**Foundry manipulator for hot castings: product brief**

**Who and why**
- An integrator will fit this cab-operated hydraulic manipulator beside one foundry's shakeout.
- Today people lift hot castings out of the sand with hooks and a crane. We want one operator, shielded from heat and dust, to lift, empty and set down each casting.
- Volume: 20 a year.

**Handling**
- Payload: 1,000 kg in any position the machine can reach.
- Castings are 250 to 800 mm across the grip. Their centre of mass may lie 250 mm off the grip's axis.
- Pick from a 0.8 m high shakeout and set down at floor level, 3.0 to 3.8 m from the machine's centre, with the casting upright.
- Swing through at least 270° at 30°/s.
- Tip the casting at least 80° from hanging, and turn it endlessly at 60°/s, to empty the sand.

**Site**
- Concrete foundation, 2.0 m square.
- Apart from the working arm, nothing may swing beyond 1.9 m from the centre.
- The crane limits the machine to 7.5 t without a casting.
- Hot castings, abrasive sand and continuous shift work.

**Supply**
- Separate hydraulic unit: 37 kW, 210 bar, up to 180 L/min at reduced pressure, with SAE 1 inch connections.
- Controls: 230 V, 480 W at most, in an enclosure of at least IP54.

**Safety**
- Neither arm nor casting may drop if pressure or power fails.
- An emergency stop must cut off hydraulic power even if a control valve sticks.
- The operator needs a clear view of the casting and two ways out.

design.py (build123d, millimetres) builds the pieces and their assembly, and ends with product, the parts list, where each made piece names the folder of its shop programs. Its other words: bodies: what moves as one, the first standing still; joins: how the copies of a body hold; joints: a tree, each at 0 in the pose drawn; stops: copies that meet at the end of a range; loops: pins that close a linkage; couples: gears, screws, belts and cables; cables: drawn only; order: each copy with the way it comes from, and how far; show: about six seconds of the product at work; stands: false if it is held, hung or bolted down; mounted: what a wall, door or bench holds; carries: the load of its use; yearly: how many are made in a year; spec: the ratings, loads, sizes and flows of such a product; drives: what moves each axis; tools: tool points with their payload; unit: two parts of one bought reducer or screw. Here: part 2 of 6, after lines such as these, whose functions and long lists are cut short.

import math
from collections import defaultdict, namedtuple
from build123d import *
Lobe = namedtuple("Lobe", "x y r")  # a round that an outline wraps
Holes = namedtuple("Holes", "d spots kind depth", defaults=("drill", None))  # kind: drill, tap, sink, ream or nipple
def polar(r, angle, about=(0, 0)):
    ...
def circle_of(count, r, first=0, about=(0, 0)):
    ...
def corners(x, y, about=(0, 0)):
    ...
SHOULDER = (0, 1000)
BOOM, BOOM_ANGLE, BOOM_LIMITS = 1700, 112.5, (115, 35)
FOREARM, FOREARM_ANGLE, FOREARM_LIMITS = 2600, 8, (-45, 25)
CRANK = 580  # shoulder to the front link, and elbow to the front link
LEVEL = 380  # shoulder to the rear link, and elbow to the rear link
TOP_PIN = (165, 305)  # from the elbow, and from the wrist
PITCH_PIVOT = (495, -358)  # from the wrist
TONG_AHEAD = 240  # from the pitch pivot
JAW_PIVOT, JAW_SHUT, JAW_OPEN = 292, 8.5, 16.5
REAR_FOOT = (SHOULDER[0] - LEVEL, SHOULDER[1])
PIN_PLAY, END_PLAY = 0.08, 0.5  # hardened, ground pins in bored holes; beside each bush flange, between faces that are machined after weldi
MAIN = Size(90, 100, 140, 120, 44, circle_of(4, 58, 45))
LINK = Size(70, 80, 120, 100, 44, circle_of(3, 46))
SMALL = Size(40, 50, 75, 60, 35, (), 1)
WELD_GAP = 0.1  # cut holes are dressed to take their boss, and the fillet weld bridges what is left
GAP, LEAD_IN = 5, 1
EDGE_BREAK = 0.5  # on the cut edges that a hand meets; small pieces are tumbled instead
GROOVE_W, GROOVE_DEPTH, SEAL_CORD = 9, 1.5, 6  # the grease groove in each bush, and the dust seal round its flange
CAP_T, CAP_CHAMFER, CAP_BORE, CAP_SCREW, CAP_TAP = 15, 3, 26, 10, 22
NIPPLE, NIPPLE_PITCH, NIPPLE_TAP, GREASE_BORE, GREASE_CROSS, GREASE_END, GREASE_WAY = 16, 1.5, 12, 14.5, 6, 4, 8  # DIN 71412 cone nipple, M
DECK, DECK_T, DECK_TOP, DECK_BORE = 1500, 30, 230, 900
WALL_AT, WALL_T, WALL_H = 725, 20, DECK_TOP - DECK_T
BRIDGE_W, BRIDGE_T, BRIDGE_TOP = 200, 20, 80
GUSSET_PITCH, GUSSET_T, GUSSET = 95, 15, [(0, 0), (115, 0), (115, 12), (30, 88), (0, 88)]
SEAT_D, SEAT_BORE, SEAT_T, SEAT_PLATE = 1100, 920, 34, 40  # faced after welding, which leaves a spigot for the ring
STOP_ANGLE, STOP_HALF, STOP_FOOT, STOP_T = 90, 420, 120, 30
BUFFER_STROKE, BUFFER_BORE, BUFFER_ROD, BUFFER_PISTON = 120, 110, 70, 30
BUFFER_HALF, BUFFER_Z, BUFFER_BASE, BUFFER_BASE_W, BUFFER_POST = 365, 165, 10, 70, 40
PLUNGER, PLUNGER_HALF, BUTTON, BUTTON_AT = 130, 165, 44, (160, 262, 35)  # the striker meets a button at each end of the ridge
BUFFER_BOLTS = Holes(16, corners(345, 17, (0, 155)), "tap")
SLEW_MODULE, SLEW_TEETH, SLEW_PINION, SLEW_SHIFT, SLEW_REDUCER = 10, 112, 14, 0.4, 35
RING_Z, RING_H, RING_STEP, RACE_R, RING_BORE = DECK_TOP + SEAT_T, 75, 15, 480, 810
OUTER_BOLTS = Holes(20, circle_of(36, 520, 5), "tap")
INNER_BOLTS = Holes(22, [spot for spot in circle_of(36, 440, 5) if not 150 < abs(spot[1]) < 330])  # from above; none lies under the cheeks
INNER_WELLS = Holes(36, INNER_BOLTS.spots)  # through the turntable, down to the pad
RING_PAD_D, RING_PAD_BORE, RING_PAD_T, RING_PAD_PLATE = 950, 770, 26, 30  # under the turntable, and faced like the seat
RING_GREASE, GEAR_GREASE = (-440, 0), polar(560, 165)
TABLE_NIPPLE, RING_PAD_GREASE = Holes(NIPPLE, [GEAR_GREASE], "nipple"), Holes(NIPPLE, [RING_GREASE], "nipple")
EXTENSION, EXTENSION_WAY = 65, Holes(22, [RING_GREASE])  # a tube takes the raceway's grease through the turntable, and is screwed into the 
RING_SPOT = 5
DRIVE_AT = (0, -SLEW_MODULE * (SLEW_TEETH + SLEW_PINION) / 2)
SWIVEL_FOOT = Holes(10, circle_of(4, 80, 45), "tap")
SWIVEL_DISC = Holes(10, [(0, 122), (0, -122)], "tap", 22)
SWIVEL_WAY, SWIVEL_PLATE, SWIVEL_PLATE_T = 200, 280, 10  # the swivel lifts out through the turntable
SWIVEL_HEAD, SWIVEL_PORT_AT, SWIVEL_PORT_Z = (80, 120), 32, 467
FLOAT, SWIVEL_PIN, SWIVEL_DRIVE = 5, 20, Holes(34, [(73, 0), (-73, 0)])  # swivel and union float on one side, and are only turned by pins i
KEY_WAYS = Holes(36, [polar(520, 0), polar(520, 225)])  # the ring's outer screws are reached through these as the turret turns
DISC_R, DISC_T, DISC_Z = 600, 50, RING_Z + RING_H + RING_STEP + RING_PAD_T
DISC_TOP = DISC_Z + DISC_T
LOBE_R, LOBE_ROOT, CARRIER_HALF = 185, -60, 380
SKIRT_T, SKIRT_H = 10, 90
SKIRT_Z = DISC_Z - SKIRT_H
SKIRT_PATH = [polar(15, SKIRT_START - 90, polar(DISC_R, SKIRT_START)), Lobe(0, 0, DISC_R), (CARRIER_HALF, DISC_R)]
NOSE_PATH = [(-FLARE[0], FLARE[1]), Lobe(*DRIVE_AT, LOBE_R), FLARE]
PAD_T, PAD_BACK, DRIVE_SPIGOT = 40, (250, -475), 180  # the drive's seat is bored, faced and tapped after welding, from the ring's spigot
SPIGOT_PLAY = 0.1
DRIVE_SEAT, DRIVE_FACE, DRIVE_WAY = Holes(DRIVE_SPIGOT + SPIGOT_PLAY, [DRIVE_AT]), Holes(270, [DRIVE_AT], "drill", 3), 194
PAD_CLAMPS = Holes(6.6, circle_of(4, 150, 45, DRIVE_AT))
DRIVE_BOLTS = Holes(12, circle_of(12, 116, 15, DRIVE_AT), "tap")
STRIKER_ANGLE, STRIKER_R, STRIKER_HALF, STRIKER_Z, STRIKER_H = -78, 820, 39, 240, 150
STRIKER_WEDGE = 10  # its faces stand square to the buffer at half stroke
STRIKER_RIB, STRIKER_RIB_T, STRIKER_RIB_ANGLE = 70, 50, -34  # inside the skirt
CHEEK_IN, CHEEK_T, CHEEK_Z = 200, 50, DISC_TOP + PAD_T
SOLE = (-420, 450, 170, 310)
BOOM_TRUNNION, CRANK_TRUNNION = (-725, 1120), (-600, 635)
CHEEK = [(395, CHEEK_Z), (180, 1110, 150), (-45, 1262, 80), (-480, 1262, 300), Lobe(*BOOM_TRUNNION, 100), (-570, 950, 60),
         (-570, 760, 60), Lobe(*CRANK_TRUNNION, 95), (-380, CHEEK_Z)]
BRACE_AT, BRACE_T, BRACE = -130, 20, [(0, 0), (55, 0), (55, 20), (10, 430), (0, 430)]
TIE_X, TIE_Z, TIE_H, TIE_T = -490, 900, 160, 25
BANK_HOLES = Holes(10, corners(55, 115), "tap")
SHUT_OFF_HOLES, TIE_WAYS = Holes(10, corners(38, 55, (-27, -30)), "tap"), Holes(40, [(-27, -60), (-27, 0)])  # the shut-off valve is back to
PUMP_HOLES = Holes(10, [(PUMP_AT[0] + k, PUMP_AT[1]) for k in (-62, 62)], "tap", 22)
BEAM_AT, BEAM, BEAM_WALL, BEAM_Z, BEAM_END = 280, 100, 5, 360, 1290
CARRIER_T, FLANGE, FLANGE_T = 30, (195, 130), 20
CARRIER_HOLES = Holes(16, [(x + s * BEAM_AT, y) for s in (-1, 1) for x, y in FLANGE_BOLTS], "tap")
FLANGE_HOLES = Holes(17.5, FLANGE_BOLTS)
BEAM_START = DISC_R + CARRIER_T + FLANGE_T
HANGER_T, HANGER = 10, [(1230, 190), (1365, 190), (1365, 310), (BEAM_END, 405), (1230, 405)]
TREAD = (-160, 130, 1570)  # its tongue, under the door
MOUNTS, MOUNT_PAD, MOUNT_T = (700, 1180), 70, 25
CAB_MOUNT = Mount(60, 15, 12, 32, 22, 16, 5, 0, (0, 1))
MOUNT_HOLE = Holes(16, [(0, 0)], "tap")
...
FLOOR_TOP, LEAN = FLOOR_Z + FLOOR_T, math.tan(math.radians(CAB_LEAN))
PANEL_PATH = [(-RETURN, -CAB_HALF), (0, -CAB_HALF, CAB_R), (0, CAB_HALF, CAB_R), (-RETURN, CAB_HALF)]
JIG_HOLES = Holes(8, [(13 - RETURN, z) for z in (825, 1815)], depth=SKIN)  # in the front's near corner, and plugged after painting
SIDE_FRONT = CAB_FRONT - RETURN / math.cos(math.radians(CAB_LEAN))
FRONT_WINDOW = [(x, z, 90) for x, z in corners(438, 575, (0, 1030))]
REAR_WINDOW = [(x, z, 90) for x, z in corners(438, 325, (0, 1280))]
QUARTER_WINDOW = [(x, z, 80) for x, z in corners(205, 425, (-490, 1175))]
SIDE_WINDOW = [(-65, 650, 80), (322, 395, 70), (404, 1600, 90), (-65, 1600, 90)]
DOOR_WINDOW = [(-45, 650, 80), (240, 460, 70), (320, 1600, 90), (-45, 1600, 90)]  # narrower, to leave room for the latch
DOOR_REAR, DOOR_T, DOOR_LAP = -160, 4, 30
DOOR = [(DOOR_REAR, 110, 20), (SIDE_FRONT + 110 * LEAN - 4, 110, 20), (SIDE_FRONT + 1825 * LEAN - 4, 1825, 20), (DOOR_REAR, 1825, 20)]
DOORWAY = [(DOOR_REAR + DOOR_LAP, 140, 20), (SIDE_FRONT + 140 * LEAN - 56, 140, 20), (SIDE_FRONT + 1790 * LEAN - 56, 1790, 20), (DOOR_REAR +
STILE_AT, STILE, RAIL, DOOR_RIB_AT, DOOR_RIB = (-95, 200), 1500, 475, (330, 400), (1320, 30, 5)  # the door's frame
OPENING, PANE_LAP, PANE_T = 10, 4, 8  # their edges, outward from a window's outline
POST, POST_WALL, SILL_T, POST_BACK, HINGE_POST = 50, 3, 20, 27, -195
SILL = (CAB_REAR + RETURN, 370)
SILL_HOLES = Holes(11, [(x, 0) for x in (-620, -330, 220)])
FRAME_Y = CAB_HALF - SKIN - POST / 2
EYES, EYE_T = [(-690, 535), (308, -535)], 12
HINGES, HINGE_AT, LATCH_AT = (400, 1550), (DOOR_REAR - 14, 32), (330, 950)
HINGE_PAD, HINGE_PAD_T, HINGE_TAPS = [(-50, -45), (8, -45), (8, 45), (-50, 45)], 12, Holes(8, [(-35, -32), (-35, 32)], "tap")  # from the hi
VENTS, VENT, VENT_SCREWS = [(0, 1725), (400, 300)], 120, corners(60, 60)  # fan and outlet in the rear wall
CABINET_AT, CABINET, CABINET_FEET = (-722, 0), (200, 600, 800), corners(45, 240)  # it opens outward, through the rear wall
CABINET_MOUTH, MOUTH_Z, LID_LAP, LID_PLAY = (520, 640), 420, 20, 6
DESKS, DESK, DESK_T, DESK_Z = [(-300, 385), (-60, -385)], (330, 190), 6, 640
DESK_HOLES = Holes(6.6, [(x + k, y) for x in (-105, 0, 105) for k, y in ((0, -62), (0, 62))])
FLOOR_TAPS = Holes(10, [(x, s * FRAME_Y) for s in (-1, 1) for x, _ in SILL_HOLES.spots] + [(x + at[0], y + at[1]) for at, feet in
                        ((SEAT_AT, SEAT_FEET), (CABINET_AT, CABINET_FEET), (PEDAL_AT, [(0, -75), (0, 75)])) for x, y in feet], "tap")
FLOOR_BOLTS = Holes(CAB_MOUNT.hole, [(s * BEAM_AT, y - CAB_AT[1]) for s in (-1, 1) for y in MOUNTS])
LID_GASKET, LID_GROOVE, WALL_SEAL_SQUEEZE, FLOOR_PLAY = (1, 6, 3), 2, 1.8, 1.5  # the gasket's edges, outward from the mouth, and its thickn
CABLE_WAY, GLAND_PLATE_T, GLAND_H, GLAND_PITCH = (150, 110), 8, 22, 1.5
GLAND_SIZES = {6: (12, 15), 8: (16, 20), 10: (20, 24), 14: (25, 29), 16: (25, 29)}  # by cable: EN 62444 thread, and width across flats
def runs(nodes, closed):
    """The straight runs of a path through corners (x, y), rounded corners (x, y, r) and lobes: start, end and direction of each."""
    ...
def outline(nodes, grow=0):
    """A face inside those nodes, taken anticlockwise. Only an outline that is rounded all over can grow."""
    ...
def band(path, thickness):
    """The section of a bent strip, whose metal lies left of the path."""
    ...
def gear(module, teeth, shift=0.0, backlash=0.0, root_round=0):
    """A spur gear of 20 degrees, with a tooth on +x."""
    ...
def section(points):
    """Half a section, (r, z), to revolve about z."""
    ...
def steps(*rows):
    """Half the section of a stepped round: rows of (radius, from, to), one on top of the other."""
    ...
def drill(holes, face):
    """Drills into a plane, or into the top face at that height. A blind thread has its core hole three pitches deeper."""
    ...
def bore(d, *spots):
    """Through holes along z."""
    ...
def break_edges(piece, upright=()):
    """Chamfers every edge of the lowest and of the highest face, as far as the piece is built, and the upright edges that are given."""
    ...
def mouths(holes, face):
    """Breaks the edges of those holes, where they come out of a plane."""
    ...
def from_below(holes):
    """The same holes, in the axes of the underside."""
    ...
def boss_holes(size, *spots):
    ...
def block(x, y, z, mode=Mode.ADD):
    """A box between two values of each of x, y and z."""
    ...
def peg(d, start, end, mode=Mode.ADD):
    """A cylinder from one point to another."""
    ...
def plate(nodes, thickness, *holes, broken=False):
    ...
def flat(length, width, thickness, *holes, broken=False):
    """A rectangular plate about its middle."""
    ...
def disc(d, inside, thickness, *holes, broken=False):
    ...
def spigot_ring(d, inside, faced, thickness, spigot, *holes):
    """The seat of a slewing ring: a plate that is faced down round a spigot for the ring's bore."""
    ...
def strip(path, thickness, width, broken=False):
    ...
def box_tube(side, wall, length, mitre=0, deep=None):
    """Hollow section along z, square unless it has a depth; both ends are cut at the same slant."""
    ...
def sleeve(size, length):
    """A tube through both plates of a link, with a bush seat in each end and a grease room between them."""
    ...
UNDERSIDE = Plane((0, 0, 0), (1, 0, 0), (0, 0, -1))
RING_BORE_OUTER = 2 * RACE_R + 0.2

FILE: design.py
def make_foot_gusset():
    return plate(GUSSET, GUSSET_T)


def make_ring_seat():
    return spigot_ring(SEAT_D, SEAT_BORE, SEAT_T, SEAT_PLATE, RING_BORE_OUTER, OUTER_BOLTS)


def make_stop_pad():
    return plate([(-STOP_HALF, STOP_FOOT), (STOP_HALF, STOP_FOOT), (STOP_HALF, WALL_H), (-STOP_HALF, WALL_H)], DECK / 2 - WALL_AT, BUFFER_BOLTS)


def make_slew_stop():
    """A block at each end of the buffer takes its thrust."""
    return flat(STOP_HALF - BUFFER_HALF - END_PLAY, DECK_TOP - STOP_FOOT, STOP_T)


# ================================================================ turret and cab carrier
SWIVEL_PLATE_HOLES = Holes(11, SWIVEL_DISC.spots)


def make_turntable():
    with BuildPart() as piece:
        with BuildSketch():
            add(outline([(-CARRIER_HALF, DISC_R), Lobe(0, 0, DISC_R), (CARRIER_HALF, DISC_R)]))
            add(outline([*NOSE_PATH, (0, 0)]))
        extrude(amount=DISC_T)
        bore(SWIVEL_WAY)
        bore(DRIVE_WAY, DRIVE_AT)
        break_edges(piece)
        drill(INNER_WELLS, DISC_T)
        drill(TABLE_NIPPLE, DISC_T)
        drill(EXTENSION_WAY, DISC_T)
        drill(SWIVEL_DISC, DISC_T)
        drill(KEY_WAYS, DISC_T)
    return piece.part


def make_ring_pad():
    with BuildPart() as piece:
        add(spigot_ring(RING_PAD_D, RING_PAD_BORE, RING_PAD_T, RING_PAD_PLATE, RING_BORE, INNER_BOLTS))
        drill(RING_PAD_GREASE, UNDERSIDE)
    return piece.part


def make_skirt():
    return strip(SKIRT_PATH, SKIRT_T, SKIRT_H, broken=True)


def make_skirt_nose():
    return strip(NOSE_PATH, SKIRT_T, SKIRT_H, broken=True)


def make_drive_pad():
    with BuildPart() as piece:
        extrude(outline([*NOSE_PATH, PAD_BACK, (-PAD_BACK[0], PAD_BACK[1])]), amount=PAD_T)
        break_edges(piece)
        drill(DRIVE_SEAT, PAD_T)
        drill(DRIVE_FACE, PAD_T)
        drill(DRIVE_BOLTS, PAD_T)
        drill(PAD_CLAMPS, PAD_T)
    return piece.part


def make_striker():
    """A wedge that points toward the slew axis, hollowed to lie on the skirt's nose."""
    root = STRIKER_HALF - 140 * math.tan(math.radians(STRIKER_WEDGE))
    with BuildPart() as piece:
        with BuildSketch():
            add(outline([(STRIKER_R - 140, -root), (STRIKER_R, -STRIKER_HALF, 4), (STRIKER_R, STRIKER_HALF, 4), (STRIKER_R - 140, root)]))
            add(outline([*NOSE_PATH, (0, 0)]), rotation=-STRIKER_ANGLE, mode=Mode.SUBTRACT)
        extrude(amount=STRIKER_H)
    return piece.part


def make_striker_rib():
    return flat(STRIKER_RIB, SKIRT_H, STRIKER_RIB_T)


def make_sole():
    return flat(SOLE[1] - SOLE[0], SOLE[3] - SOLE[2], PAD_T, broken=True)


def make_cheek():
    with BuildPart() as piece:
        extrude(outline(CHEEK), amount=CHEEK_T)
        break_edges(piece)
        boss_holes(MAIN, SHOULDER)
        boss_holes(LINK, REAR_FOOT, BOOM_TRUNNION, CRANK_TRUNNION)
        drill(PUMP_HOLES, CHEEK_T)
    return piece.part


def make_cheek_brace():
    return plate(BRACE, BRACE_T, broken=True)


def make_turret_tie():
    return flat(TIE_H, 2 * CHEEK_IN, TIE_T, BANK_HOLES, SHUT_OFF_HOLES, TIE_WAYS)


def make_swivel_plate():
    """The swivel's torque arm."""
    with BuildPart() as piece:
        with BuildSketch():
            Circle(SWIVEL_PLATE / 2)
            RectangleRounded(SWIVEL_HEAD[0] + 2 * FLOAT, SWIVEL_HEAD[1] + 2 * FLOAT, 10, mode=Mode.SUBTRACT)
        extrude(amount=SWIVEL_PLATE_T)
        drill(SWIVEL_PLATE_HOLES, SWIVEL_PLATE_T)
        drill(SWIVEL_DRIVE, SWIVEL_PLATE_T)
    return piece.part


def make_carrier_plate():
    return flat(2 * CARRIER_HALF, DISC_TOP - SKIRT_Z, CARRIER_T, CARRIER_HOLES, broken=True)


def make_beam_flange():
    return flat(*FLANGE, FLANGE_T, FLANGE_HOLES)


def make_cab_beam():
    return box_tube(BEAM, BEAM_WALL, BEAM_END - BEAM_START)


def make_step_hanger():
    return plate(HANGER, HANGER_T, broken=True)


def make_step():
    half, back, front = BEAM_AT + BEAM / 2, HANGER[0][0], HANGER[1][0]
    left, right, tip = TREAD
    return plate([(-half, back), (half, back), (half, front), (right, front, 20), (right, tip, 40), (left, tip, 40), (left, front, 20), (-half, front)], HANGER_T, broken=True)


def make_mount_pad():
    return flat(MOUNT_PAD, MOUNT_PAD, MOUNT_T, MOUNT_HOLE)


# ================================================================ boom
def half_depth(along, length, root, end):
    """Of a web that tapers from one round to another."""
    taper = (root - end) / length
    return (root - taper * along) / math.sqrt(1 - taper ** 2)


def boom_half(along):
    return half_depth(along, BOOM, BOOM_FOOT, BOOM_TOP)


def make_boom_web():
    with BuildPart() as piece:
        extrude(outline([Lobe(0, 0, BOOM_FOOT), Lobe(BOOM, 0, BOOM_TOP)]), amount=BOOM_WEB)
        break_edges(piece)
        boss_holes(MAIN, (0, 0), (BOOM, 0))
        boss_holes(LINK, BOOM_PIN)
    return piece.part


def make_boom_doubler():
    with BuildPart() as piece:
        extrude(outline(BOOM_DOUBLER), amount=DOUBLER_T)
        break_edges(piece)
        boss_holes(MAIN, (0, 0))
        boss_holes(LINK, BOOM_PIN)
    return piece.part


def make_elbow_lug():
    with BuildPart() as piece:
        extrude(outline([(-LUG_DOWN, -BOOM_TOP), Lobe(0, 0, LUG_R), (-LUG_DOWN, BOOM_TOP)]), amount=LUG_T)
        break_edges(piece)
        boss_holes(MAIN, (0, 0))
    return piece.part


def make_boom_front():
    """Slotted for the crank's plates; its top end runs out toward the webs."""
    length = BOOM_FRONT[1] - BOOM_FRONT[0]
    with BuildPart() as piece:
        with BuildSketch():
            Rectangle(length, 2 * BOOM_IN)
            with Locations(*[(-length / 2, s * CRANK_SLOT_AT) for s in (-1, 1)]):
                SlotOverall(2 * CRANK_SLOT[0], CRANK_SLOT[1], mode=Mode.SUBTRACT)
            end, shut, tip = length / 2, BOOM_SHUT[1] - sum(BOOM_FRONT) / 2, BOOM_IN - BOOM_TAIL_W
            add(outline([(end, -tip), (end, tip), (shut, tip / 2, 60), (shut, -tip / 2, 60)]), mode=Mode.SUBTRACT)
        extrude(amount=BOOM_FLANGE)
        break_edges(piece)
    return piece.part


def make_boom_back():
    """Open for the cylinder's rod at its foot, which lies toward +x, and for the rear link at its top."""
    middle, tail, tip = sum(BOOM_BACK) / 2, BOOM_IN - BOOM_TAIL_W, BOOM_IN - BOOM_TAIL_TIP
    with BuildPart() as piece:
        with BuildSketch():
            Rectangle(BOOM_BACK[1] - BOOM_BACK[0], 2 * BOOM_IN)
            for s, end, shut in zip((1, -1), BOOM_BACK, BOOM_SHUT):
                end, shut = middle - end, middle - shut
                add(outline([(end, -tip), (end, tip), (end - s * 100, tail), (shut, tail, 30), (shut, -tail, 30), (end - s * 100, -tail)][::s]), mode=Mode.SUBTRACT)
        extrude(amount=BOOM_FLANGE)
        break_edges(piece)
    return piece.part


def make_boom_rib():
    edge = [(along, boom_half(along) - BOOM_FLANGE - WELD_GAP / 2) for along in (BOOM_WALLS[0], BOOM_SHUT[0])]
    with BuildPart() as piece:
        extrude(outline([*[(a, -b) for a, b in edge[::-1]], *edge, Lobe(*BOOM_PIN, BOOM_RIB_R)]), amount=BOOM_RIB_T)
        boss_holes(LINK, BOOM_PIN)
    return piece.part


def diaphragm_half(along):
    return round(boom_half(along + DIAPHRAGM_T) - BOOM_FLANGE - WELD_GAP / 2, 1)


def boom_diaphragm(along):
    """The hose guide passes through it."""
    half = diaphragm_half(along)
    with BuildPart() as piece:
        with BuildSketch():
            Rectangle(2 * half, 2 * BOOM_IN)
            with Locations(GUIDE_AT):
                RectangleRounded(GUIDE[0] + 2 * WELD_GAP, GUIDE[1] + 2 * WELD_GAP, 2 * GUIDE_WALL, mode=Mode.SUBTRACT)
        extrude(amount=DIAPHRAGM_T)
    return piece.part


def make_lower_diaphragm():
    return boom_diaphragm(BOOM_WALLS[0])


def make_upper_diaphragm():
    return boom_diaphragm(BOOM_WALLS[1])


def make_hose_guide():
    return box_tube(GUIDE[0], GUIDE_WALL, GUIDE_LENGTH, deep=GUIDE[1])


# ================================================================ crank, links and rocker
CRANK_OUTLINE = [Lobe(0, 0, CRANK_HUB), Lobe(*CRANK_PIN, 85), Lobe(CRANK, 0, 85)]
CRANK_EDGE = runs(CRANK_OUTLINE, True)[1]
CRANK_TIE = [tuple(p)[:2] for p in (CRANK_EDGE[0] + CRANK_EDGE[2] * 30, CRANK_EDGE[1] - CRANK_EDGE[2] * 120)]
STEM_FRONT, REAR_STEM = (120, FORK_AT), REAR_YOKE_AT + REAR_YOKE
REAR_OUTLINE = [(REAR_STEM, -REAR_HALF), Lobe(BOOM, 0, REAR_TOP), (REAR_STEM, REAR_HALF)]
REAR_EDGE = runs(REAR_OUTLINE, True)[0]
REAR_FACE = [tuple(p)[:2] for p in (REAR_EDGE[0] - REAR_EDGE[2] * 2 * WELD_GAP, REAR_EDGE[1] - REAR_EDGE[2] * 110)]


def make_crank_plate():
    with BuildPart() as piece:
        extrude(outline(CRANK_OUTLINE), amount=CRANK_T)
        with BuildSketch(), Locations(CRANK_SLOT_HOLE):
            RectangleRounded(160, 50, 12, rotation=-12)
        extrude(amount=CRANK_T, mode=Mode.SUBTRACT)
        break_edges(piece)
        boss_holes(MAIN, (0, 0))
        boss_holes(LINK, CRANK_PIN, (CRANK, 0))
    return piece.part


def make_crank_tie():
    return flat(math.dist(*CRANK_TIE), 2 * CRANK_IN, CRANK_TIE_T, broken=True)


def make_front_link_side():
    with BuildPart() as piece:
        extrude(outline([Lobe(0, 0, 85), (STEM_FRONT[0], -STEM_HALF, 100), (FORK_AT, -STEM_HALF), (FORK_AT, STEM_HALF), (*STEM_KNEE, 60), (*STEM_BELLY, 100)]),
                amount=STEM_T)
        break_edges(piece)
        boss_holes(LINK, (0, 0))
    return piece.part


def make_front_link_face():
    return flat(STEM_FRONT[1] - STEM_FRONT[0], 2 * STEM_IN, STRIP_T, broken=True)


def make_front_link_back():
    return strip(STEM_BACK_PATH, STRIP_T, 2 * STEM_IN, broken=True)


def make_front_yoke():
    return box_tube(YOKE, YOKE_WALL, 2 * FORK_IN)


def make_fork_arm():
    half = YOKE / 2 + 5
    with BuildPart() as piece:
        extrude(outline([(FORK_AT - 5, -half, 15), (FORK_AT + YOKE + 20, -half, 200), (BOOM - 170, -58, 200), Lobe(BOOM, 0, FORK_R), (BOOM - 170, 58, 200),
                         (FORK_AT + YOKE + 20, half, 200), (FORK_AT - 5, half, 15)]), amount=FORK_T)
        break_edges(piece)
        boss_holes(LINK, (BOOM, 0))
    return piece.part


def make_rear_link_side():
    with BuildPart() as piece:
        extrude(outline(REAR_OUTLINE), amount=STEM_T)
        break_edges(piece)
        boss_holes(LINK, (BOOM, 0))
    return piece.part


def make_rear_link_face():
    return flat(math.dist(*REAR_FACE), 2 * REAR_IN, STRIP_T)


def make_link_doubler():
    return flat(*LINK_DOUBLER, LINK_DOUBLER_T)


def make_rear_yoke():
    with BuildPart() as piece:
        add(box_tube(REAR_YOKE, YOKE_WALL, 2 * REAR_FORK_IN))
        break_edges(piece)
    return piece.part


def make_rear_arm():
    top, half = REAR_STEM, REAR_YOKE / 2
    with BuildPart() as piece:
        extrude(outline([Lobe(0, 0, REAR_EYE), (280, -half + 5, 400), (top, -half), (top, half), (280, half - 5, 400)]), amount=FORK_T)
        break_edges(piece)
        boss_holes(LINK, (0, 0))
    return piece.part


def make_rocker_plate():
    with BuildPart() as piece:
        extrude(outline(ROCKER), amount=ROCKER_T)
        break_edges(piece)
        boss_holes(MAIN, (0, 0))
        boss_holes(LINK, TOP_PIN, (-LEVEL, 0))
    return piece.part


def make_rocker_tie():
    return flat(math.dist(*ROCKER_BACK), 2 * ROCKER_IN, CRANK_TIE_T)


# ================================================================ forearm
def fore_half(along):
    return half_depth(along, FOREARM, FORE_ROOT, FORE_NOSE)


def fore_edge(span, s):
    """The top (1) or bottom (-1) edge of the webs, with the box on its left."""
    return [(a, s * fore_half(a)) for a in span][::-s]


def forearm_web(*holes):
    with BuildPart() as piece:
        extrude(outline([Lobe(0, 0, FORE_ROOT), Lobe(FOREARM, 0, FORE_NOSE)]), amount=FORE_WEB)
        bore(FORE_PORT, *FORE_PORTS)
        break_edges(piece)
        boss_holes(MAIN, (0, 0), (FOREARM, 0))
        boss_holes(LINK, (CRANK, 0))
        for pattern in holes:
            drill(pattern, FORE_WEB)
    return piece.part


def make_near_forearm_web():
    return forearm_web(FORE_CLAMPS)


def make_far_forearm_web():
    return forearm_web()


def make_forearm_top():
    return flat(FORE_TOP[1] - FORE_TOP[0], 2 * FORE_IN, FORE_FLANGE, broken=True)


def make_forearm_bottom():
    return flat(FORE_BOTTOM[1] - FORE_BOTTOM[0], 2 * FORE_IN, FORE_FLANGE, broken=True)


def forearm_diaphragm(along):
    return flat(round(2 * (fore_half(along + DIAPHRAGM_T) - FORE_FLANGE), 1) - WELD_GAP, 2 * FORE_IN, DIAPHRAGM_T, Holes(DIAPHRAGM_VENT, [(0, 0)]))


def make_rear_diaphragm():
    return forearm_diaphragm(FORE_WALLS[0])


def make_front_diaphragm():
    return forearm_diaphragm(FORE_WALLS[1])


def make_forearm_doubler():
    with BuildPart() as piece:
        extrude(outline(FORE_DOUBLER), amount=DOUBLER_T)
        break_edges(piece)
        boss_holes(LINK, (CRANK, 0))
    return piece.part


def make_forearm_rest():
    return plate(REST, REST_T, broken=True)


# ================================================================ head and rotator
def make_head_plate():
    with BuildPart() as piece:
        extrude(outline(HEAD), amount=HEAD_PLATE_T)
        bore(HEAD_WINDOW, HEAD_WINDOW_AT)
        break_edges(piece)
        boss_holes(MAIN, (0, 0))
        boss_holes(LINK, TOP_PIN, PITCH_PIVOT, PITCH_TRUNNION)
        drill(HEAD_CLAMP, HEAD_PLATE_T)
    return piece.part


def make_head_brow():
    return flat(math.dist(*HEAD_TIES[0]), 2 * HEAD_IN, HEAD_TIE_T)


def make_shelf_end():
    return flat(math.dist(*HEAD_TIES[1]), 2 * HEAD_IN, SHELF_END_T)


def make_head_tie():
    return flat(math.dist(*HEAD_TIES[2]), 2 * HEAD_IN, HEAD_TIE_T)


def make_bracket_ear():
    with BuildPart() as piece:
        extrude(outline(EAR), amount=EAR_T)
        break_edges(piece)
        boss_holes(LINK, (0, 0), PITCH_PIN)
    return piece.part


def make_table_rib():
    with BuildPart() as piece:
        extrude(outline(TABLE_RIB), amount=TABLE_RIB_T)
        break_edges(piece)
        boss_holes(LINK, (0, 0))
    return piece.part


def make_rotator_table():
    """Cut back for the ears, and where it swings past the head's plates."""
    back = TABLE_BACK - TONG_AHEAD
    with BuildPart() as piece:
        extrude(outline([Lobe(0, 0, TABLE_R), Lobe(MOTOR_AT, 0, TABLE_NOSE)]), amount=TABLE_T)
        for s in (-1, 1):
            block((-TONG_AHEAD, back), (s * EAR_IN, s * TABLE_R), (0, TABLE_T), Mode.SUBTRACT)
        bore(UNION_WAY)
        break_edges(piece)
        spigot = (ROLL_BORE - SPIGOT_PLAY) / 2
        revolve(section([(spigot - LEAD_IN, 0), (ROLL_RACE + 2, 0), (ROLL_RACE + 2, ROLL_SEAT), (spigot, ROLL_SEAT), (spigot, LEAD_IN)]), mode=Mode.SUBTRACT)
        drill(MOTOR_POCKET, TABLE_T)
        drill(MOTOR_SEAT, TABLE_T)
        drill(ROLL_INNER, UNDERSIDE)
        drill(UNION_BOLTS, TABLE_T)
        drill(MOTOR_BOLTS, TABLE_T)
        drill(ROLL_NIPPLES, TABLE_T)
    return piece.part


def make_gear_guard():
    return strip(GUARD_PATH, GUARD_T, GUARD_H, broken=True)


def make_guard_nose():
    return strip(GUARD_NOSE_PATH, GUARD_T, GUARD_H)

def make_nose_cover():
    """It laps the table's nose and the guard under it."""
    return strip(NOSE_COVER_PATH, NOSE_COVER_T, TABLE_T + GUARD_H)


ROLL_BACKLASH = 0.3
WASHER_HOLE = Holes(CAP_SCREW, [(0, 0)], "sink")


def make_roll_pinion():
    with BuildPart() as piece:
        extrude(gear(ROLL_MODULE, ROLL_PINION, backlash=ROLL_BACKLASH, root_round=ROLL_MODULE / 2), amount=PINION_W)
        revolve(section([(0, 0), (MOTOR_SHAFT / 2 + LEAD_IN, 0), (MOTOR_SHAFT / 2, LEAD_IN), (MOTOR_SHAFT / 2, PINION_W - LEAD_IN), (MOTOR_SHAFT / 2 + LEAD_IN, PINION_W),
                         (0, PINION_W)]), mode=Mode.SUBTRACT)
        block((0, KEY_TO), (-KEY / 2, KEY / 2), (0, PINION_W), Mode.SUBTRACT)
    return piece.part


def make_pinion_washer():
    return disc(WASHER_D, 0, WASHER_T, WASHER_HOLE)


# ================================================================ tong
TIMING_LENGTH, TIMING_SLEEVE, ROLL_BORE_OUTER = 2 * (JAW_IN + JAW_T), 2 * (JAW_IN - GAP), 2 * ROLL_RACE + 0.2
SLEEVE_NIPPLE = Plane((SMALL.boss / 2, 0, TIMING_SLEEVE / 2), (0, 1, 0), (1, 0, 0))
KEEPER_TAP = Holes(KEEPER, [(0, 0)], "tap")
KEEPER_FACES = [Plane((x - TIMING_LOBE, y, JAW_T / 2), (0, 0, 1), (-1, 0, 0)) for x, y in TIMING_HOLES.spots]


def make_ring_spacer():
    return spigot_ring(SPACER_D, SPACER_BORE, SPACER_T, SPACER_PLATE, ROLL_BORE_OUTER, ROLL_OUTER)


def make_upper_flange():
    return disc(TONG_FLANGE, TONG_WAY, TONG_FLANGE_T, BOLT_WELLS, DAMPER_TAPS, UNION_DRIVE, broken=True)


def make_lower_flange():
    with BuildPart() as piece:
        with BuildSketch():
            Circle(TONG_FLANGE / 2)
            SlotOverall(*HOSE_SLOT, mode=Mode.SUBTRACT)
        extrude(amount=LOWER_FLANGE_T)
        break_edges(piece)
        drill(DAMPER_HOLES, LOWER_FLANGE_T)
    return piece.part


def make_tong_plate():
    with BuildPart() as piece:
        extrude(outline([(TONG_NECK, TONG_TOP), (-TONG_NECK, TONG_TOP), Lobe(-JAW_PIVOT, 0, TONG_LOBE), Lobe(JAW_PIVOT, 0, TONG_LOBE)]), amount=TONG_T)
        bore(TONG_PORT, *TONG_PORTS)
        drill(TIMING_PORTS, TONG_T)
        break_edges(piece)
        boss_holes(LINK, (-JAW_PIVOT, 0), (JAW_PIVOT, 0))
    return piece.part


def make_jaw_plate():
    with BuildPart() as piece:
        extrude(outline(JAW), amount=JAW_T)
        boss_holes(LINK, (0, 0), GRIP_PIN)
        break_edges(piece)
        drill(TIMING_HOLES, JAW_T)
        drill(JAW_CLAMPS, JAW_T)
        mouths(JAW_CLAMPS, Plane.XY.offset(JAW_T))
        mouths(from_below(JAW_CLAMPS), UNDERSIDE)
        for face in KEEPER_FACES:
            drill(KEEPER_TAP._replace(kind="drill", depth=TIMING_LOBE), face)
            mouths(KEEPER_TAP, face)
    return piece.part


JAW_BACK_EDGE = [(JAW_BACK, JAW_FOOT), (JAW_BACK, JAW_TOP - 20)]


def make_jaw_back():
    return flat(math.dist(*JAW_BACK_EDGE), 2 * JAW_IN, JAW_BACK_T, broken=True)


def make_jaw_cuff():
    return disc(CUFF_D, 0, CUFF_T, CUFF_TAPS, broken=True)


def make_finger_cuff():
    return disc(CUFF_D, 0, CUFF_T, CUFF_HOLES, broken=True)


def make_finger_web():
    with BuildPart() as piece:
        with BuildSketch():
            add(outline([*FINGER_BACK_PATH, *FINGER_FACE_PATH]))
            add(band(FINGER_BACK_PATH, FINGER_STRIP), mode=Mode.SUBTRACT)
            add(band(FINGER_FACE_PATH, FINGER_STRIP), mode=Mode.SUBTRACT)
            with Locations(FINGER_SLOT_AT):
                SlotOverall(*FINGER_SLOT, rotation=90, mode=Mode.SUBTRACT)
        extrude(amount=FINGER_WEB)
        drill(FINGER_EYE, FINGER_WEB)
        break_edges(piece)
    return piece.part


def finger_flange(path):
    """Its tip's edges are broken too."""
    with BuildPart() as piece:
        extrude(band(path, FINGER_STRIP), amount=FINGER_W)
        break_edges(piece, piece.edges().filter_by(Axis.Z).sort_by(Axis.Y)[:2])
    return piece.part


def make_finger_back():
    return finger_flange(FINGER_BACK_PATH)


def make_finger_face():
    return finger_flange(FINGER_FACE_PATH)


def make_pad_bar():
    return flat(GRIP_PAD_H, PAD_BAR, PAD_BAR_T)


def make_grip_pad():
    """Toothed, to bite on a casting's skin."""
    tooth = GRIP_PAD_H / PAD_TEETH
    teeth = [(x, GRIP_PAD_H - (k + f) * tooth) for k in range(PAD_TEETH) for x, f in ((8 - GRIP_PAD_T, 0), (-GRIP_PAD_T, 0.4), (-GRIP_PAD_T, 0.6))]
    return plate([(0, 0), (0, GRIP_PAD_H), *teeth, (8 - GRIP_PAD_T, 0)], GRIP_PAD_W)


def make_timing_link():
    with BuildPart() as piece:
        extrude(outline([Lobe(0, 0, TIMING_R), (90, -TIMING_WAIST, 100), (TIMING - 90, -TIMING_WAIST, 100), Lobe(TIMING, 0, TIMING_R), (TIMING - 90, TIMING_WAIST, 100),
                         (90, TIMING_WAIST, 100)]), amount=TIMING_T)
        break_edges(piece)
        boss_holes(SMALL, (0, 0), (TIMING, 0))
    return piece.part


def make_timing_pin():
    r, (width, depth) = (SMALL.pin - PIN_PLAY) / 2, KEEPER_GROOVE
    with BuildPart() as piece:
        revolve(section([(0, 0), (r - LEAD_IN, 0), (r, LEAD_IN), (r, TIMING_LENGTH - LEAD_IN), (r - LEAD_IN, TIMING_LENGTH), (0, TIMING_LENGTH)]))
        for z in (JAW_T / 2, TIMING_LENGTH - JAW_T / 2):
            floor = SMALL.pin / 2 - depth
            revolve(section([(floor, z - width / 2), (SMALL.pin, z - width / 2), (SMALL.pin, z + width / 2), (floor, z + width / 2)]), mode=Mode.SUBTRACT)
    return piece.part


def make_timing_sleeve():
    """With a thread for its nipple."""
    with BuildPart() as piece:
        add(sleeve(SMALL, TIMING_SLEEVE))
        drill(Holes(NIPPLE, [(0, 0)], "drill", SMALL.boss / 2), SLEEVE_NIPPLE)
    return piece.part


# ================================================================ valve hood
HOOD_TAB_TAP = Holes(8, [(0, 0)], "tap")
HOOD_SIDE = [HOOD[0], (*HOOD[1], 9), (*HOOD[2], 9), HOOD[3]]
HOOD_SLOT_PATH = [(HOOD_WAY_AT[0] + HOOD_SLOT / 2, HOOD[0][1]), Lobe(*HOOD_WAY_AT, HOOD_SLOT / 2), (HOOD_WAY_AT[0] - HOOD_SLOT / 2, HOOD[0][1])]


def make_near_hood_side():
    return plate(HOOD_SIDE, HOOD_T, HOOD_HOLES, Holes(9, [HOOD_TAB_AT]), Holes(PIPE_WAY, [HOOD_WAY_AT]), broken=True)


def make_far_hood_side():
    with BuildPart() as piece:
        extrude(outline(HOOD_SIDE), amount=HOOD_T)
        extrude(outline(HOOD_SLOT_PATH), amount=HOOD_T, mode=Mode.SUBTRACT)
        break_edges(piece)
        drill(HOOD_HOLES, HOOD_T)
    return piece.part


def make_hood_tab():
    return flat(HOOD_TAB, HOOD_TAB, HOOD_TAB_T, HOOD_TAB_TAP)


def make_hood_wrap():
    return strip(HOOD_PATH, HOOD_T, 2 * PLATFORM_HALF, broken=True)


# ================================================================ cab
PANEL_FACE = Plane((0, 0, 0), (0, 1, 0), (1, 0, 0))
FRONT_H, ROOF_Z = CAB_H / math.cos(math.radians(CAB_LEAN)), CAB_H - ROOF_T
POST_H = ROOF_Z - FLOOR_TOP - SILL_T
BOW = 2 * FRAME_Y - POST
DESK_LEG = DESK_Z - FLOOR_TOP
LATCH_HOLES, SPINDLE_HOLE = Holes(6.6, [(LATCH_AT[0], LATCH_AT[1] + k) for k in (-45, 45)]), Holes(18, [LATCH_AT])
VENT_HOLES = Holes(6.6, [(x + a, y + b) for x, y in VENTS for a, b in VENT_SCREWS], depth=SKIN)


def cabinet_mouth(above=0):
    return [(y, z, 5) for y, z in corners(CABINET_MOUTH[0] / 2, CABINET_MOUTH[1] / 2, (0, above + MOUTH_Z))]


def end_panel(height, openings, *holes):
    with BuildPart() as piece:
        extrude(band(PANEL_PATH, SKIN), amount=height)
        break_edges(piece, piece.edges().filter_by(Axis.Z).group_by(Axis.X)[0])
        for opening in openings:
            extrude(PANEL_FACE * opening, amount=-SKIN, mode=Mode.SUBTRACT)
        for pattern in holes:
            drill(pattern, PANEL_FACE)
    return piece.part


def make_cab_front():
    with BuildPart() as piece:
        add(end_panel(FRONT_H, [outline(FRONT_WINDOW, OPENING)]))
        drill(JIG_HOLES, Plane.XZ.offset(CAB_HALF))
    return piece.part


def rear_panel():
    lid_way = outline(cabinet_mouth(FLOOR_TOP), LID_LAP + LID_PLAY)
    return end_panel(CAB_H, [outline(REAR_WINDOW, OPENING), lid_way], Holes(VENT, VENTS, depth=SKIN), VENT_HOLES)


def make_cab_rear():
    """The edges of its two vents are broken."""
    with BuildPart() as piece:
        add(rear_panel())
        chamfer([e for e in piece.edges().filter_by(GeomType.CIRCLE) if math.isclose(e.radius, VENT / 2)], EDGE_BREAK)
    return piece.part


def make_cab_side():
    with BuildPart() as piece:
        extrude(outline([(CAB_REAR + RETURN, 0), (SIDE_FRONT, 0), (SIDE_FRONT + CAB_H * LEAN, CAB_H), (CAB_REAR + RETURN, CAB_H)]), amount=SKIN)
        extrude(outline(DOORWAY), amount=SKIN, mode=Mode.SUBTRACT)
        break_edges(piece)
        extrude(outline(QUARTER_WINDOW, OPENING), amount=SKIN, mode=Mode.SUBTRACT)
    return piece.part


def door_leaf(window, *holes):
    with BuildPart() as piece:
        extrude(outline(DOOR), amount=DOOR_T)
        break_edges(piece)
        extrude(outline(window, OPENING), amount=DOOR_T, mode=Mode.SUBTRACT)
        for pattern in holes:
            drill(pattern, DOOR_T)
    return piece.part


def make_door():
    return door_leaf(DOOR_WINDOW, LATCH_HOLES, SPINDLE_HOLE)


def make_hinge_pad():
    return plate(HINGE_PAD, HINGE_PAD_T, HINGE_TAPS)


def make_door_stile():
    return box_tube(POST, POST_WALL, STILE)


def make_door_rail():
    return box_tube(POST, POST_WALL, RAIL)


def make_door_rib():
    return flat(*DOOR_RIB)


def make_side_panel():
    return door_leaf(SIDE_WINDOW)


def cab_plan(front, play):
    return [(x, y, CAB_R - SKIN) for x, y in ((front - SKIN - play, CAB_HALF - SKIN - play), (CAB_REAR + SKIN + play, CAB_HALF - SKIN - play),
                                              (CAB_REAR + SKIN + play, SKIN + play - CAB_HALF), (front - SKIN - play, SKIN + play - CAB_HALF))]


def make_cab_floor():
    """The cabinet stands over its opening and shuts it."""
    with BuildPart() as piece:
        with BuildSketch():
            add(outline(cab_plan(CAB_FRONT, FLOOR_PLAY)))
            with Locations(CABINET_AT):
                RectangleRounded(*CABLE_WAY, 15, mode=Mode.SUBTRACT)
        extrude(amount=FLOOR_T)
        break_edges(piece)
        drill(FLOOR_TAPS, FLOOR_T)
        mouths(from_below(FLOOR_TAPS), UNDERSIDE)
        drill(FLOOR_BOLTS, FLOOR_T)
    return piece.part


def make_cab_roof():
    return plate(cab_plan(CAB_FRONT + ROOF_Z * LEAN, WELD_GAP / 2), ROOF_T, broken=True)


def make_cab_sill():
    return plate([(SILL[0], -POST / 2), (SILL[1], -POST / 2), (SILL[1], POST / 2), (SILL[0], POST / 2)], SILL_T, SILL_HOLES)


def make_front_post():
    return box_tube(POST, POST_WALL, POST_H / math.cos(math.radians(CAB_LEAN)), CAB_LEAN)


def make_rear_post():
    return box_tube(POST, POST_WALL, POST_H)


def make_roof_bow():
    return box_tube(POST, POST_WALL, BOW)


def make_lifting_eye():
    return plate([(-35, 0), (35, 0), Lobe(0, 38, 32)], EYE_T, Holes(38, [(0, 38)]))


def make_desk_leg():
    return box_tube(POST, POST_WALL, DESK_LEG)


def make_desk_top():
    return plate([(x, y, 20) for x, y in corners(DESK[0] / 2, DESK[1] / 2)], DESK_T, DESK_HOLES, broken=True)


# ================================================================ bought: screws and small parts
def socket_screw(d, length):
    """ISO 4762."""
    head = {6: 10, 8: 13, 10: 16}.get(d, 1.5 * d)
    with BuildPart() as piece:
        revolve(section([(0, -length), (d / 2 - 0.6, -length), (d / 2, 0.6 - length), (d / 2, 0), (head / 2, 0), (head / 2, 0.9 * d), (head / 2 - 0.1 * d, d), (0, d)]))
        with BuildSketch(Plane.XY.offset(d)):
            RegularPolygon({6: 5, 8: 6, 10: 8, 12: 10, 16: 14, 20: 17}[d] / 2, 6, major_radius=False)
        extrude(amount=-0.55 * d, mode=Mode.SUBTRACT)
    return piece.part


def make_cap_screw():
    """ISO 10642 M10 x 30."""
    with BuildPart() as piece:
        revolve(section([(0, -30), (4, -30), (5, -29), (5, -6.2), (11.2, 0), (0, 0)]))
        with BuildSketch():
            RegularPolygon(3, 6, major_radius=False)
        extrude(amount=-4.4, mode=Mode.SUBTRACT)
    return piece.part


def make_keeper_screw():
    """ISO 4028 M10 x 20."""
    with BuildPart() as piece:
        revolve(steps((3.5, -KEEPER_LENGTH, 5 - KEEPER_LENGTH), (KEEPER / 2, 5 - KEEPER_LENGTH, 0)))
        with BuildSketch():
            RegularPolygon(2.5, 6, major_radius=False)
        extrude(amount=-6, mode=Mode.SUBTRACT)
    return piece.part


def dust_seal(size):
    """Round a bush's flange, squeezed between the two bosses."""
    with BuildPart() as piece:
        with Locations((0, 0, GAP / 2)):
            Torus((size.flange + SEAL_CORD) / 2 - 0.2, SEAL_CORD / 2)
    return piece.part


def make_main_seal():
    return dust_seal(MAIN)


def make_link_seal():
    return dust_seal(LINK)


def make_timing_seal():
    return dust_seal(SMALL)


def make_dowel():
    """ISO 2338 12 x 24."""
    with BuildPart() as piece:
        revolve(section([(0, 0), (4.8, 0), (6, 1.2), (6, 22.8), (4.8, 24), (0, 24)]))
    return piece.part


def make_toothed_washer():
    """DIN 6798 A, M6, pressed flat."""
    return disc(11, 6.4, 0.7)


def make_grease_nipple():
    with BuildPart() as piece:
        revolve(steps((NIPPLE / 2, -8, 0), (2.5, 0, 7), (3.25, 7, 10)))
        with BuildSketch():
            RegularPolygon(8.5, 6, major_radius=False)
        extrude(amount=4)
    return piece.part


def make_nipple_extension():
    with BuildPart() as piece:
        revolve(steps((NIPPLE / 2, -8, 0), (10, 0, EXTENSION)))
        with BuildSketch(Plane.XY.offset(EXTENSION)):
            RegularPolygon(11, 6, major_radius=False)
        extrude(amount=-12)
        drill(Holes(NIPPLE, [(0, 0)], "nipple"), EXTENSION)
    return piece.part


def buffer_round(d, half, mode=Mode.ADD):
    """On the buffer's axis. It is drawn upright, with z out of its pad."""
    peg(d, (-half, BUFFER_Z, BUFFER_BASE + PLUNGER / 2), (half, BUFFER_Z, BUFFER_BASE + PLUNGER / 2), mode)


def make_stop_buffer():
    """The part that stands: a base with two posts, and between them the rod with its piston."""
    post, low, high = PLUNGER_HALF + BUFFER_STROKE, STOP_FOOT, STOP_FOOT + BUFFER_BASE_W
    with BuildPart() as piece:
        block((-BUFFER_HALF, BUFFER_HALF), (low, high), (0, BUFFER_BASE - 0.1))
        for s in (-1, 1):
            block((s * post, s * BUFFER_HALF), (low, high), (0, STOP_T))
            block((s * post, s * (post + BUFFER_POST)), (low, 2 * BUFFER_Z - low), (BUFFER_BASE, PLUNGER - BUFFER_BASE))
        buffer_round(BUFFER_ROD, post)
        buffer_round(BUFFER_BORE, BUFFER_PISTON / 2)
        bore(17.5, *BUFFER_BOLTS.spots)
    return piece.part


def make_buffer_plunger():
    """The barrel, which slides either way on rod and base; its gas spring puts it back in the middle."""
    tip, y, z = BUTTON_AT
    with BuildPart() as piece:
        with BuildSketch(Plane.YZ), Locations((BUFFER_Z, BUFFER_BASE + PLUNGER / 2)):
            RectangleRounded(PLUNGER, PLUNGER, 3)
        extrude(amount=PLUNGER_HALF, both=True)
        block((8 - tip, tip - 8), (BUFFER_Z, y + BUTTON / 2), (z - BUTTON / 2, z + BUTTON / 2))
        revolve(Pos(0, y, z) * ALONG_X * section([(0, -tip), (10, -tip), (20, 2 - tip), (20, tip - 2), (10, tip), (0, tip)]), Axis((0, y, z), (1, 0, 0)))
        buffer_round(BUFFER_ROD + 0.1, PLUNGER_HALF, Mode.SUBTRACT)
        buffer_round(BUFFER_BORE + 0.1, BUFFER_STROKE + BUFFER_PISTON / 2 + 2, Mode.SUBTRACT)
    return piece.part


def mount_ring(mount, plate_t):
    """Between the two plates; its collar lines the hole in the one that floats."""
    with BuildPart() as piece:
        revolve(steps((mount.d / 2, -mount.squeeze[0], mount.high), (mount.hole / 2, mount.high, mount.high + plate_t)))
        bore(mount.sleeve)
    return piece.part


def rebound_ring(mount):
    """On the floating plate's other side, squeezed by the sleeve's washer."""
    return disc(mount.d, mount.sleeve, mount.rebound + mount.squeeze[1])


def mount_sleeve(mount, plate_t):
    length = mount.high + plate_t + mount.rebound
    with BuildPart() as piece:
        revolve(steps((mount.sleeve / 2, 0, length), (mount.d / 2, length, length + mount.washer)))
        bore(mount.screw + 1)
        if mount.sunk:
            drill(Holes(1.6 * mount.screw, [(0, 0)], "drill", mount.sunk), length + mount.washer)
    return piece.part


def make_tong_damper():
    return mount_ring(DAMPER, LOWER_FLANGE_T)


def make_damper_ring():
    return rebound_ring(DAMPER)


def make_damper_sleeve():
    return mount_sleeve(DAMPER, LOWER_FLANGE_T)


def make_cab_mount():
    return mount_ring(CAB_MOUNT, FLOOR_T)


def make_mount_ring():
    return rebound_ring(CAB_MOUNT)


def make_mount_sleeve():
    return mount_sleeve(CAB_MOUNT, FLOOR_T)


def drive_bush(hole, pin, length):
    """Rubber, a little larger than its hole and a little smaller than its pin."""
    with BuildPart() as piece:
        revolve(steps((hole / 2 + 0.2, -length, 0), (hole / 2 + 2, 0, 2)))
        bore(pin - 0.4)
    return piece.part


def make_swivel_bush():
    return drive_bush(SWIVEL_DRIVE.d, SWIVEL_PIN, SWIVEL_PLATE_T)


def make_union_bush():
    return drive_bush(UNION_DRIVE.d, UNION_PIN, 25)


def make_flange_grommet():
    """A rubber bush, a little larger than its hole."""
    with BuildPart() as piece:
        revolve(steps((TONG_WAY / 2 + 0.2, -8, 0), (TONG_WAY / 2 + 4, 0, 3)))
        bore(TONG_WAY - 7)
    return piece.part


def cable_gland(cable):
    """Its dome nut closes a seal round the cable, and grips it."""
    d, flats = GLAND_SIZES[cable]
    with BuildPart() as piece:
        revolve(steps((d / 2, -GLAND_PLATE_T, 0), (flats / 2 - 1, 0, GLAND_H)))
        for z, height in ((0, 4), (8, 10)):
            with BuildSketch(Plane.XY.offset(z)):
                RegularPolygon(flats / 2, 6, major_radius=False, rotation=30)
            extrude(amount=height)
        bore(cable)
    return piece.part


def plug(hole, length):
    with BuildPart() as piece:
        revolve(steps((hole / 2 + 0.2, -length, 0), (hole / 2 + 4, 0, 2)))
    return piece.part


def make_hole_plug():
    return plug(KEY_WAYS.d, 12)


def make_panel_plug():
    return plug(JIG_HOLES.d, 6)


def make_hose_fitting():
    """Stud, nut and ferrule."""
    with BuildPart() as piece:
        revolve(steps((FITTING / 2, -10, 0), (10, 0, FITTING_H)))
        with BuildSketch():
            RegularPolygon(11, 6, major_radius=False, rotation=30)
        extrude(amount=12)
        bore(8)
    return piece.part


def make_edge_guard():
    """It lines a mouth of the hose guide."""
    (deep, thick), (width, height) = EDGE_GUARD, (k - 2 * GUIDE_WALL for k in GUIDE)
    with BuildPart() as piece:
        with BuildSketch():
            RectangleRounded(*GUIDE, 2 * GUIDE_WALL)
        extrude(amount=thick)
        with BuildSketch():
            RectangleRounded(width, height, GUIDE_WALL)
        extrude(amount=-deep)
        with BuildSketch():
            RectangleRounded(width - 2 * thick, height - 2 * thick, GUIDE_WALL)
        extrude(amount=deep, both=True, mode=Mode.SUBTRACT)
    return piece.part


def make_hood_edge_guard():
    return strip(HOOD_SLOT_PATH, 4, 2 * HOOD_T)


def make_earth_stud():
    with BuildPart() as piece:
        revolve(steps((10, 0, 14), (6.5, 14, 22)))
    return piece.part


def make_hose_clamp():
    with BuildPart() as piece:
        with BuildSketch():
            RectangleRounded(34, 2 * CLAMP_PITCH + 40, 6)
        extrude(amount=CLAMP_H)
        bore(11)
        with Locations((0, 0, CLAMP_H)):
            Hole(9, CLAMP_H - 12)
        for s in (-1, 1):
            peg(HOSE + 2, (-20, s * CLAMP_PITCH, CLAMP_WAY_AT), (20, s * CLAMP_PITCH, CLAMP_WAY_AT), Mode.SUBTRACT)
    return piece.part


# ================================================================ bought: slewing rings, drives and swivels, insides
def race(r, z, roller):
    """The path of the crossed rollers."""
    return section([(r - roller, z), (r, z - roller), (r + roller, z), (r, z + roller)])


def grease_port(spot, top, z, r):
    """Down from an inner ring's mounting face, and out to its raceway."""
    peg(GREASE_CROSS, (*spot, top), (*spot, z - GREASE_CROSS), Mode.SUBTRACT)
    peg(GREASE_CROSS - 1, (*spot, z), (*[v * r / math.hypot(*spot) for v in spot], z), Mode.SUBTRACT)


def make_slew_ring_outer():
    with BuildPart() as piece:
        extrude(gear(SLEW_MODULE, SLEW_TEETH, -SLEW_SHIFT, 0.4), amount=RING_H)
        bore(RING_BORE_OUTER)
        revolve(race(RACE_R, 45, 20.1), mode=Mode.SUBTRACT)
        with Locations(Plane.XY.offset(RING_H)), Locations(*OUTER_BOLTS.spots):
            CounterBoreHole(11, 16.5, RING_SPOT)
    return piece.part


def make_slew_ring_inner():
    with BuildPart() as piece:
        revolve(section([(RING_BORE / 2, RING_STEP), (RACE_R, RING_STEP), (RACE_R, RING_H + 0.5), (RACE_R + 10, RING_H + 0.5), (RACE_R, RING_H + 8),
                         (RACE_R, RING_H + RING_STEP), (RING_BORE / 2, RING_H + RING_STEP)]))
        revolve(race(RACE_R, 45, 20))
        bore(20, *INNER_BOLTS.spots)
        grease_port(RING_GREASE, RING_H + RING_STEP, 45, RACE_R + 21)
    return piece.part


def make_roll_ring_outer():
    with BuildPart() as piece:
        extrude(gear(ROLL_MODULE, ROLL_TEETH, backlash=0.2), amount=ROLL_H)
        bore(ROLL_BORE_OUTER)
        revolve(race(ROLL_RACE, 30, 11.1), mode=Mode.SUBTRACT)
        bore(16, *ROLL_OUTER.spots)
    return piece.part


def make_roll_ring_inner():
    with BuildPart() as piece:
        revolve(section([(ROLL_BORE / 2, ROLL_STEP), (ROLL_RACE, ROLL_STEP), (ROLL_RACE, ROLL_H + ROLL_STEP), (ROLL_BORE / 2, ROLL_H + ROLL_STEP)]))
        revolve(race(ROLL_RACE, 30, 11))
        with Locations(UNDERSIDE.offset(-ROLL_STEP)), Locations(*ROLL_INNER.spots):
            CounterBoreHole(8.75, 13, ROLL_SPOT)
        grease_port(ROLL_NIPPLES.spots[0], ROLL_H + ROLL_STEP, 30, ROLL_RACE + 12)
    return piece.part


def make_slew_drive():
    """Gearbox, brake housing, piston motor and encoder, one on the other."""
    with BuildPart() as piece:
        revolve(steps((DRIVE_SPIGOT / 2, -100, 0), (130, 0, 25), (103, 25, 130), (106, 130, 155), (98, 155, 250), (88, 250, 275), (76, 275, 295)))
        with BuildSketch(Plane.XY.offset(295)):
            RectangleRounded(112, 112, 28)
        extrude(amount=135)
        block((-45, 45), (50, 85), (330, 410))  # crossover relief and brake valve
        peg(70, (0, 0, 430), (0, 0, 455))  # encoder
        peg(24, (*polar(90, -60), 195), (*polar(106, -60), 195))  # oil plug
        for x, y in circle_of(12, 96):
            peg(14, (x, y, 155), (x, y, 165))
        revolve(steps((45.05, -100, -60), (66.05, -60, -30), (47, -30, 10), (66.05, 10, 40), (47, 40, 58), (82, 58, 200), (15.05, 200, 214), (61, 214, 256),
                      (15.05, 256, 299.9), (45.05, 299.9, 400.1)), mode=Mode.SUBTRACT)
        bore(13.5, *[(x - DRIVE_AT[0], y - DRIVE_AT[1]) for x, y in DRIVE_BOLTS.spots])
    return piece.part


def make_slew_pinion():
    """The output shaft with its pinion, its two tapered bearings, and three planets in each stage."""
    with BuildPart() as piece:
        extrude(Pos(0, 0, -201) * gear(SLEW_MODULE, SLEW_PINION, SLEW_SHIFT, 0.4), amount=84)
        revolve(steps((45, -117, -59.9), (66, -59.9, -30.1), (45, -30.1, 10.1), (66, 10.1, 39.9), (45, 39.9, 60), (80, 60, 75), (26, 75, 130), (80, 130, 145)))
        for x, y in circle_of(3, 54):
            peg(54, (x, y, 75), (x, y, 130))
        for x, y in circle_of(3, 48.5, 60):
            peg(65, (x, y, 145), (x, y, 190))
    return piece.part


def make_slew_rotor():
    """Sun shaft, brake discs and the motor's piston barrel."""
    with BuildPart() as piece:
        revolve(steps((15, 146, 217), (60, 217, 225), (22, 225, 231), (60, 231, 239), (22, 239, 245), (60, 245, 253), (15, 253, 300), (45, 300, 400)))
        for x, y in circle_of(7, 30):
            peg(18, (x, y, 310), (x, y, 400), Mode.SUBTRACT)
    return piece.part


MOTOR_FLANGE_T, MOTOR_PORTS, MOTOR_TOP = 12, (-74, 64), MOTOR_POCKET.depth + 180  # the ports' height is above the table
MOTOR_PORT_Z, MOTOR_PORT_HOLES = MOTOR_POCKET.depth + MOTOR_PORTS[1], Holes(FITTING, [(MOTOR_PORTS[0] + k, 0) for k in (-13, 13)], depth=14)


def make_roll_motor():
    """Flange, brake housing, motor and encoder, one on the other."""
    with BuildPart() as piece:
        revolve(steps((MOTOR_SPIGOT / 2, -MOTOR_PILOT, 0), (66, 0, 78), (49, 78, MOTOR_TOP - 8), (45, MOTOR_TOP - 8, MOTOR_TOP)))
        for x, y in MOTOR_BOLTS.spots:
            peg(20, (x - MOTOR_AT, y, MOTOR_FLANGE_T), (x - MOTOR_AT, y, MOTOR_TOP), Mode.SUBTRACT)
        block((MOTOR_PORTS[0] - 26, -40), (-24, 24), (MOTOR_POCKET.depth + 16, MOTOR_PORT_Z))
        drill(MOTOR_PORT_HOLES, MOTOR_PORT_Z)
        revolve(steps((19.05, -MOTOR_PILOT, 3.9), (31.05, 3.9, 24.1), (19.05, 24.1, 39.9), (40.05, 39.9, 64.1), (19.05, 64.1, 113.9), (36.05, 113.9, 164.1)),
                mode=Mode.SUBTRACT)
        bore(13.5, *[(x - MOTOR_AT, y) for x, y in MOTOR_BOLTS.spots])
    return piece.part


def make_roll_motor_shaft():
    """With its bearing, its brake discs and its gerotor."""
    with BuildPart() as piece:
        revolve(steps((MOTOR_SHAFT / 2 - 0.01, ROLL_SHAFT_END, PINION_TOP), (19, PINION_TOP, 4), (31, 4, 24), (19, 24, 40), (40, 40, 64), (19, 64, 114),
                      (36, 114, 164)))
        block((0, KEY_TO - 0.3), (0.02 - KEY / 2, KEY / 2 - 0.02), (ROLL_SHAFT_END + 3, PINION_TOP - 3))
        peg(CAP_SCREW, (0, 0, ROLL_SHAFT_END), (0, 0, ROLL_SHAFT_END + 25), Mode.SUBTRACT)
    return piece.part


UNION_PORT_AT, UNION_PORT_H = 26, 112
SWIVEL_H, UNION_DROP = DISC_TOP - BRIDGE_TOP, TABLE_T - ROLL_SEAT + ROLL_H + ROLL_STEP + SPACER_T - FLOAT


def make_swivel_stem():
    with BuildPart() as piece:
        revolve(steps((95, 0, 12), (62, 12, 120), (40, 120, 290), (48, 290, 305)))
        block((-62, 0), (-46, 46), (30, 120))  # port face
        bore(11, *SWIVEL_FOOT.spots)
    return piece.part


def make_swivel_body():
    with BuildPart() as piece:
        revolve(steps((65, 120.5, SWIVEL_H - FLOAT), (38, SWIVEL_H - FLOAT, SWIVEL_H + 15)))
        block((-92, 92), (-20, 20), (SWIVEL_H - 25, SWIVEL_H - FLOAT))  # ears for the drive pins, clear of the foot's screws
        with BuildSketch(Plane.XY.offset(SWIVEL_H + 15)):
            RectangleRounded(*SWIVEL_HEAD, 6)
        extrude(amount=43)
        for x, y in SWIVEL_DRIVE.spots:
            peg(SWIVEL_PIN, (x, y, SWIVEL_H - FLOAT), (x, y, SWIVEL_H + 14))
        revolve(steps((40.05, 120.5, 289.9), (48.5, 289.9, 305.5)), mode=Mode.SUBTRACT)
        for z in (150, 195, 240):  # oil galleries
            peg(96, (0, 0, z), (0, 0, z + 22), Mode.SUBTRACT)
    return piece.part

def make_union_body():
    with BuildPart() as piece:
        revolve(steps((50, -95, 80)))
        add(flat(*UNION_FLANGE, 12))
        for x in (-UNION_PORT_AT, UNION_PORT_AT):
            peg(32, (x, 0, 80), (x, 0, UNION_PORT_H))
        revolve(steps((30.05, -95, 49.9), (36, 49.9, 62.5)), mode=Mode.SUBTRACT)
        for z in (-60, -15):  # oil galleries
            peg(74, (0, 0, z), (0, 0, z + 16), Mode.SUBTRACT)
        bore(11, *UNION_BOLTS.spots)
    return piece.part


def make_union_spindle():
    with BuildPart() as piece:
        revolve(steps((49, -UNION_DROP, -95.5), (30, -95.5, 50), (35.5, 50, 62)))
        for x, y in UNION_DRIVE.spots:
            peg(UNION_PIN, (x, y, -UNION_DROP), (x, y, -UNION_DROP - 30))
    return piece.part


# ================================================================ bought: cylinders, along x from their pivot, with y the pivot's axis
ALONG_X = Rot(0, 90, 0)
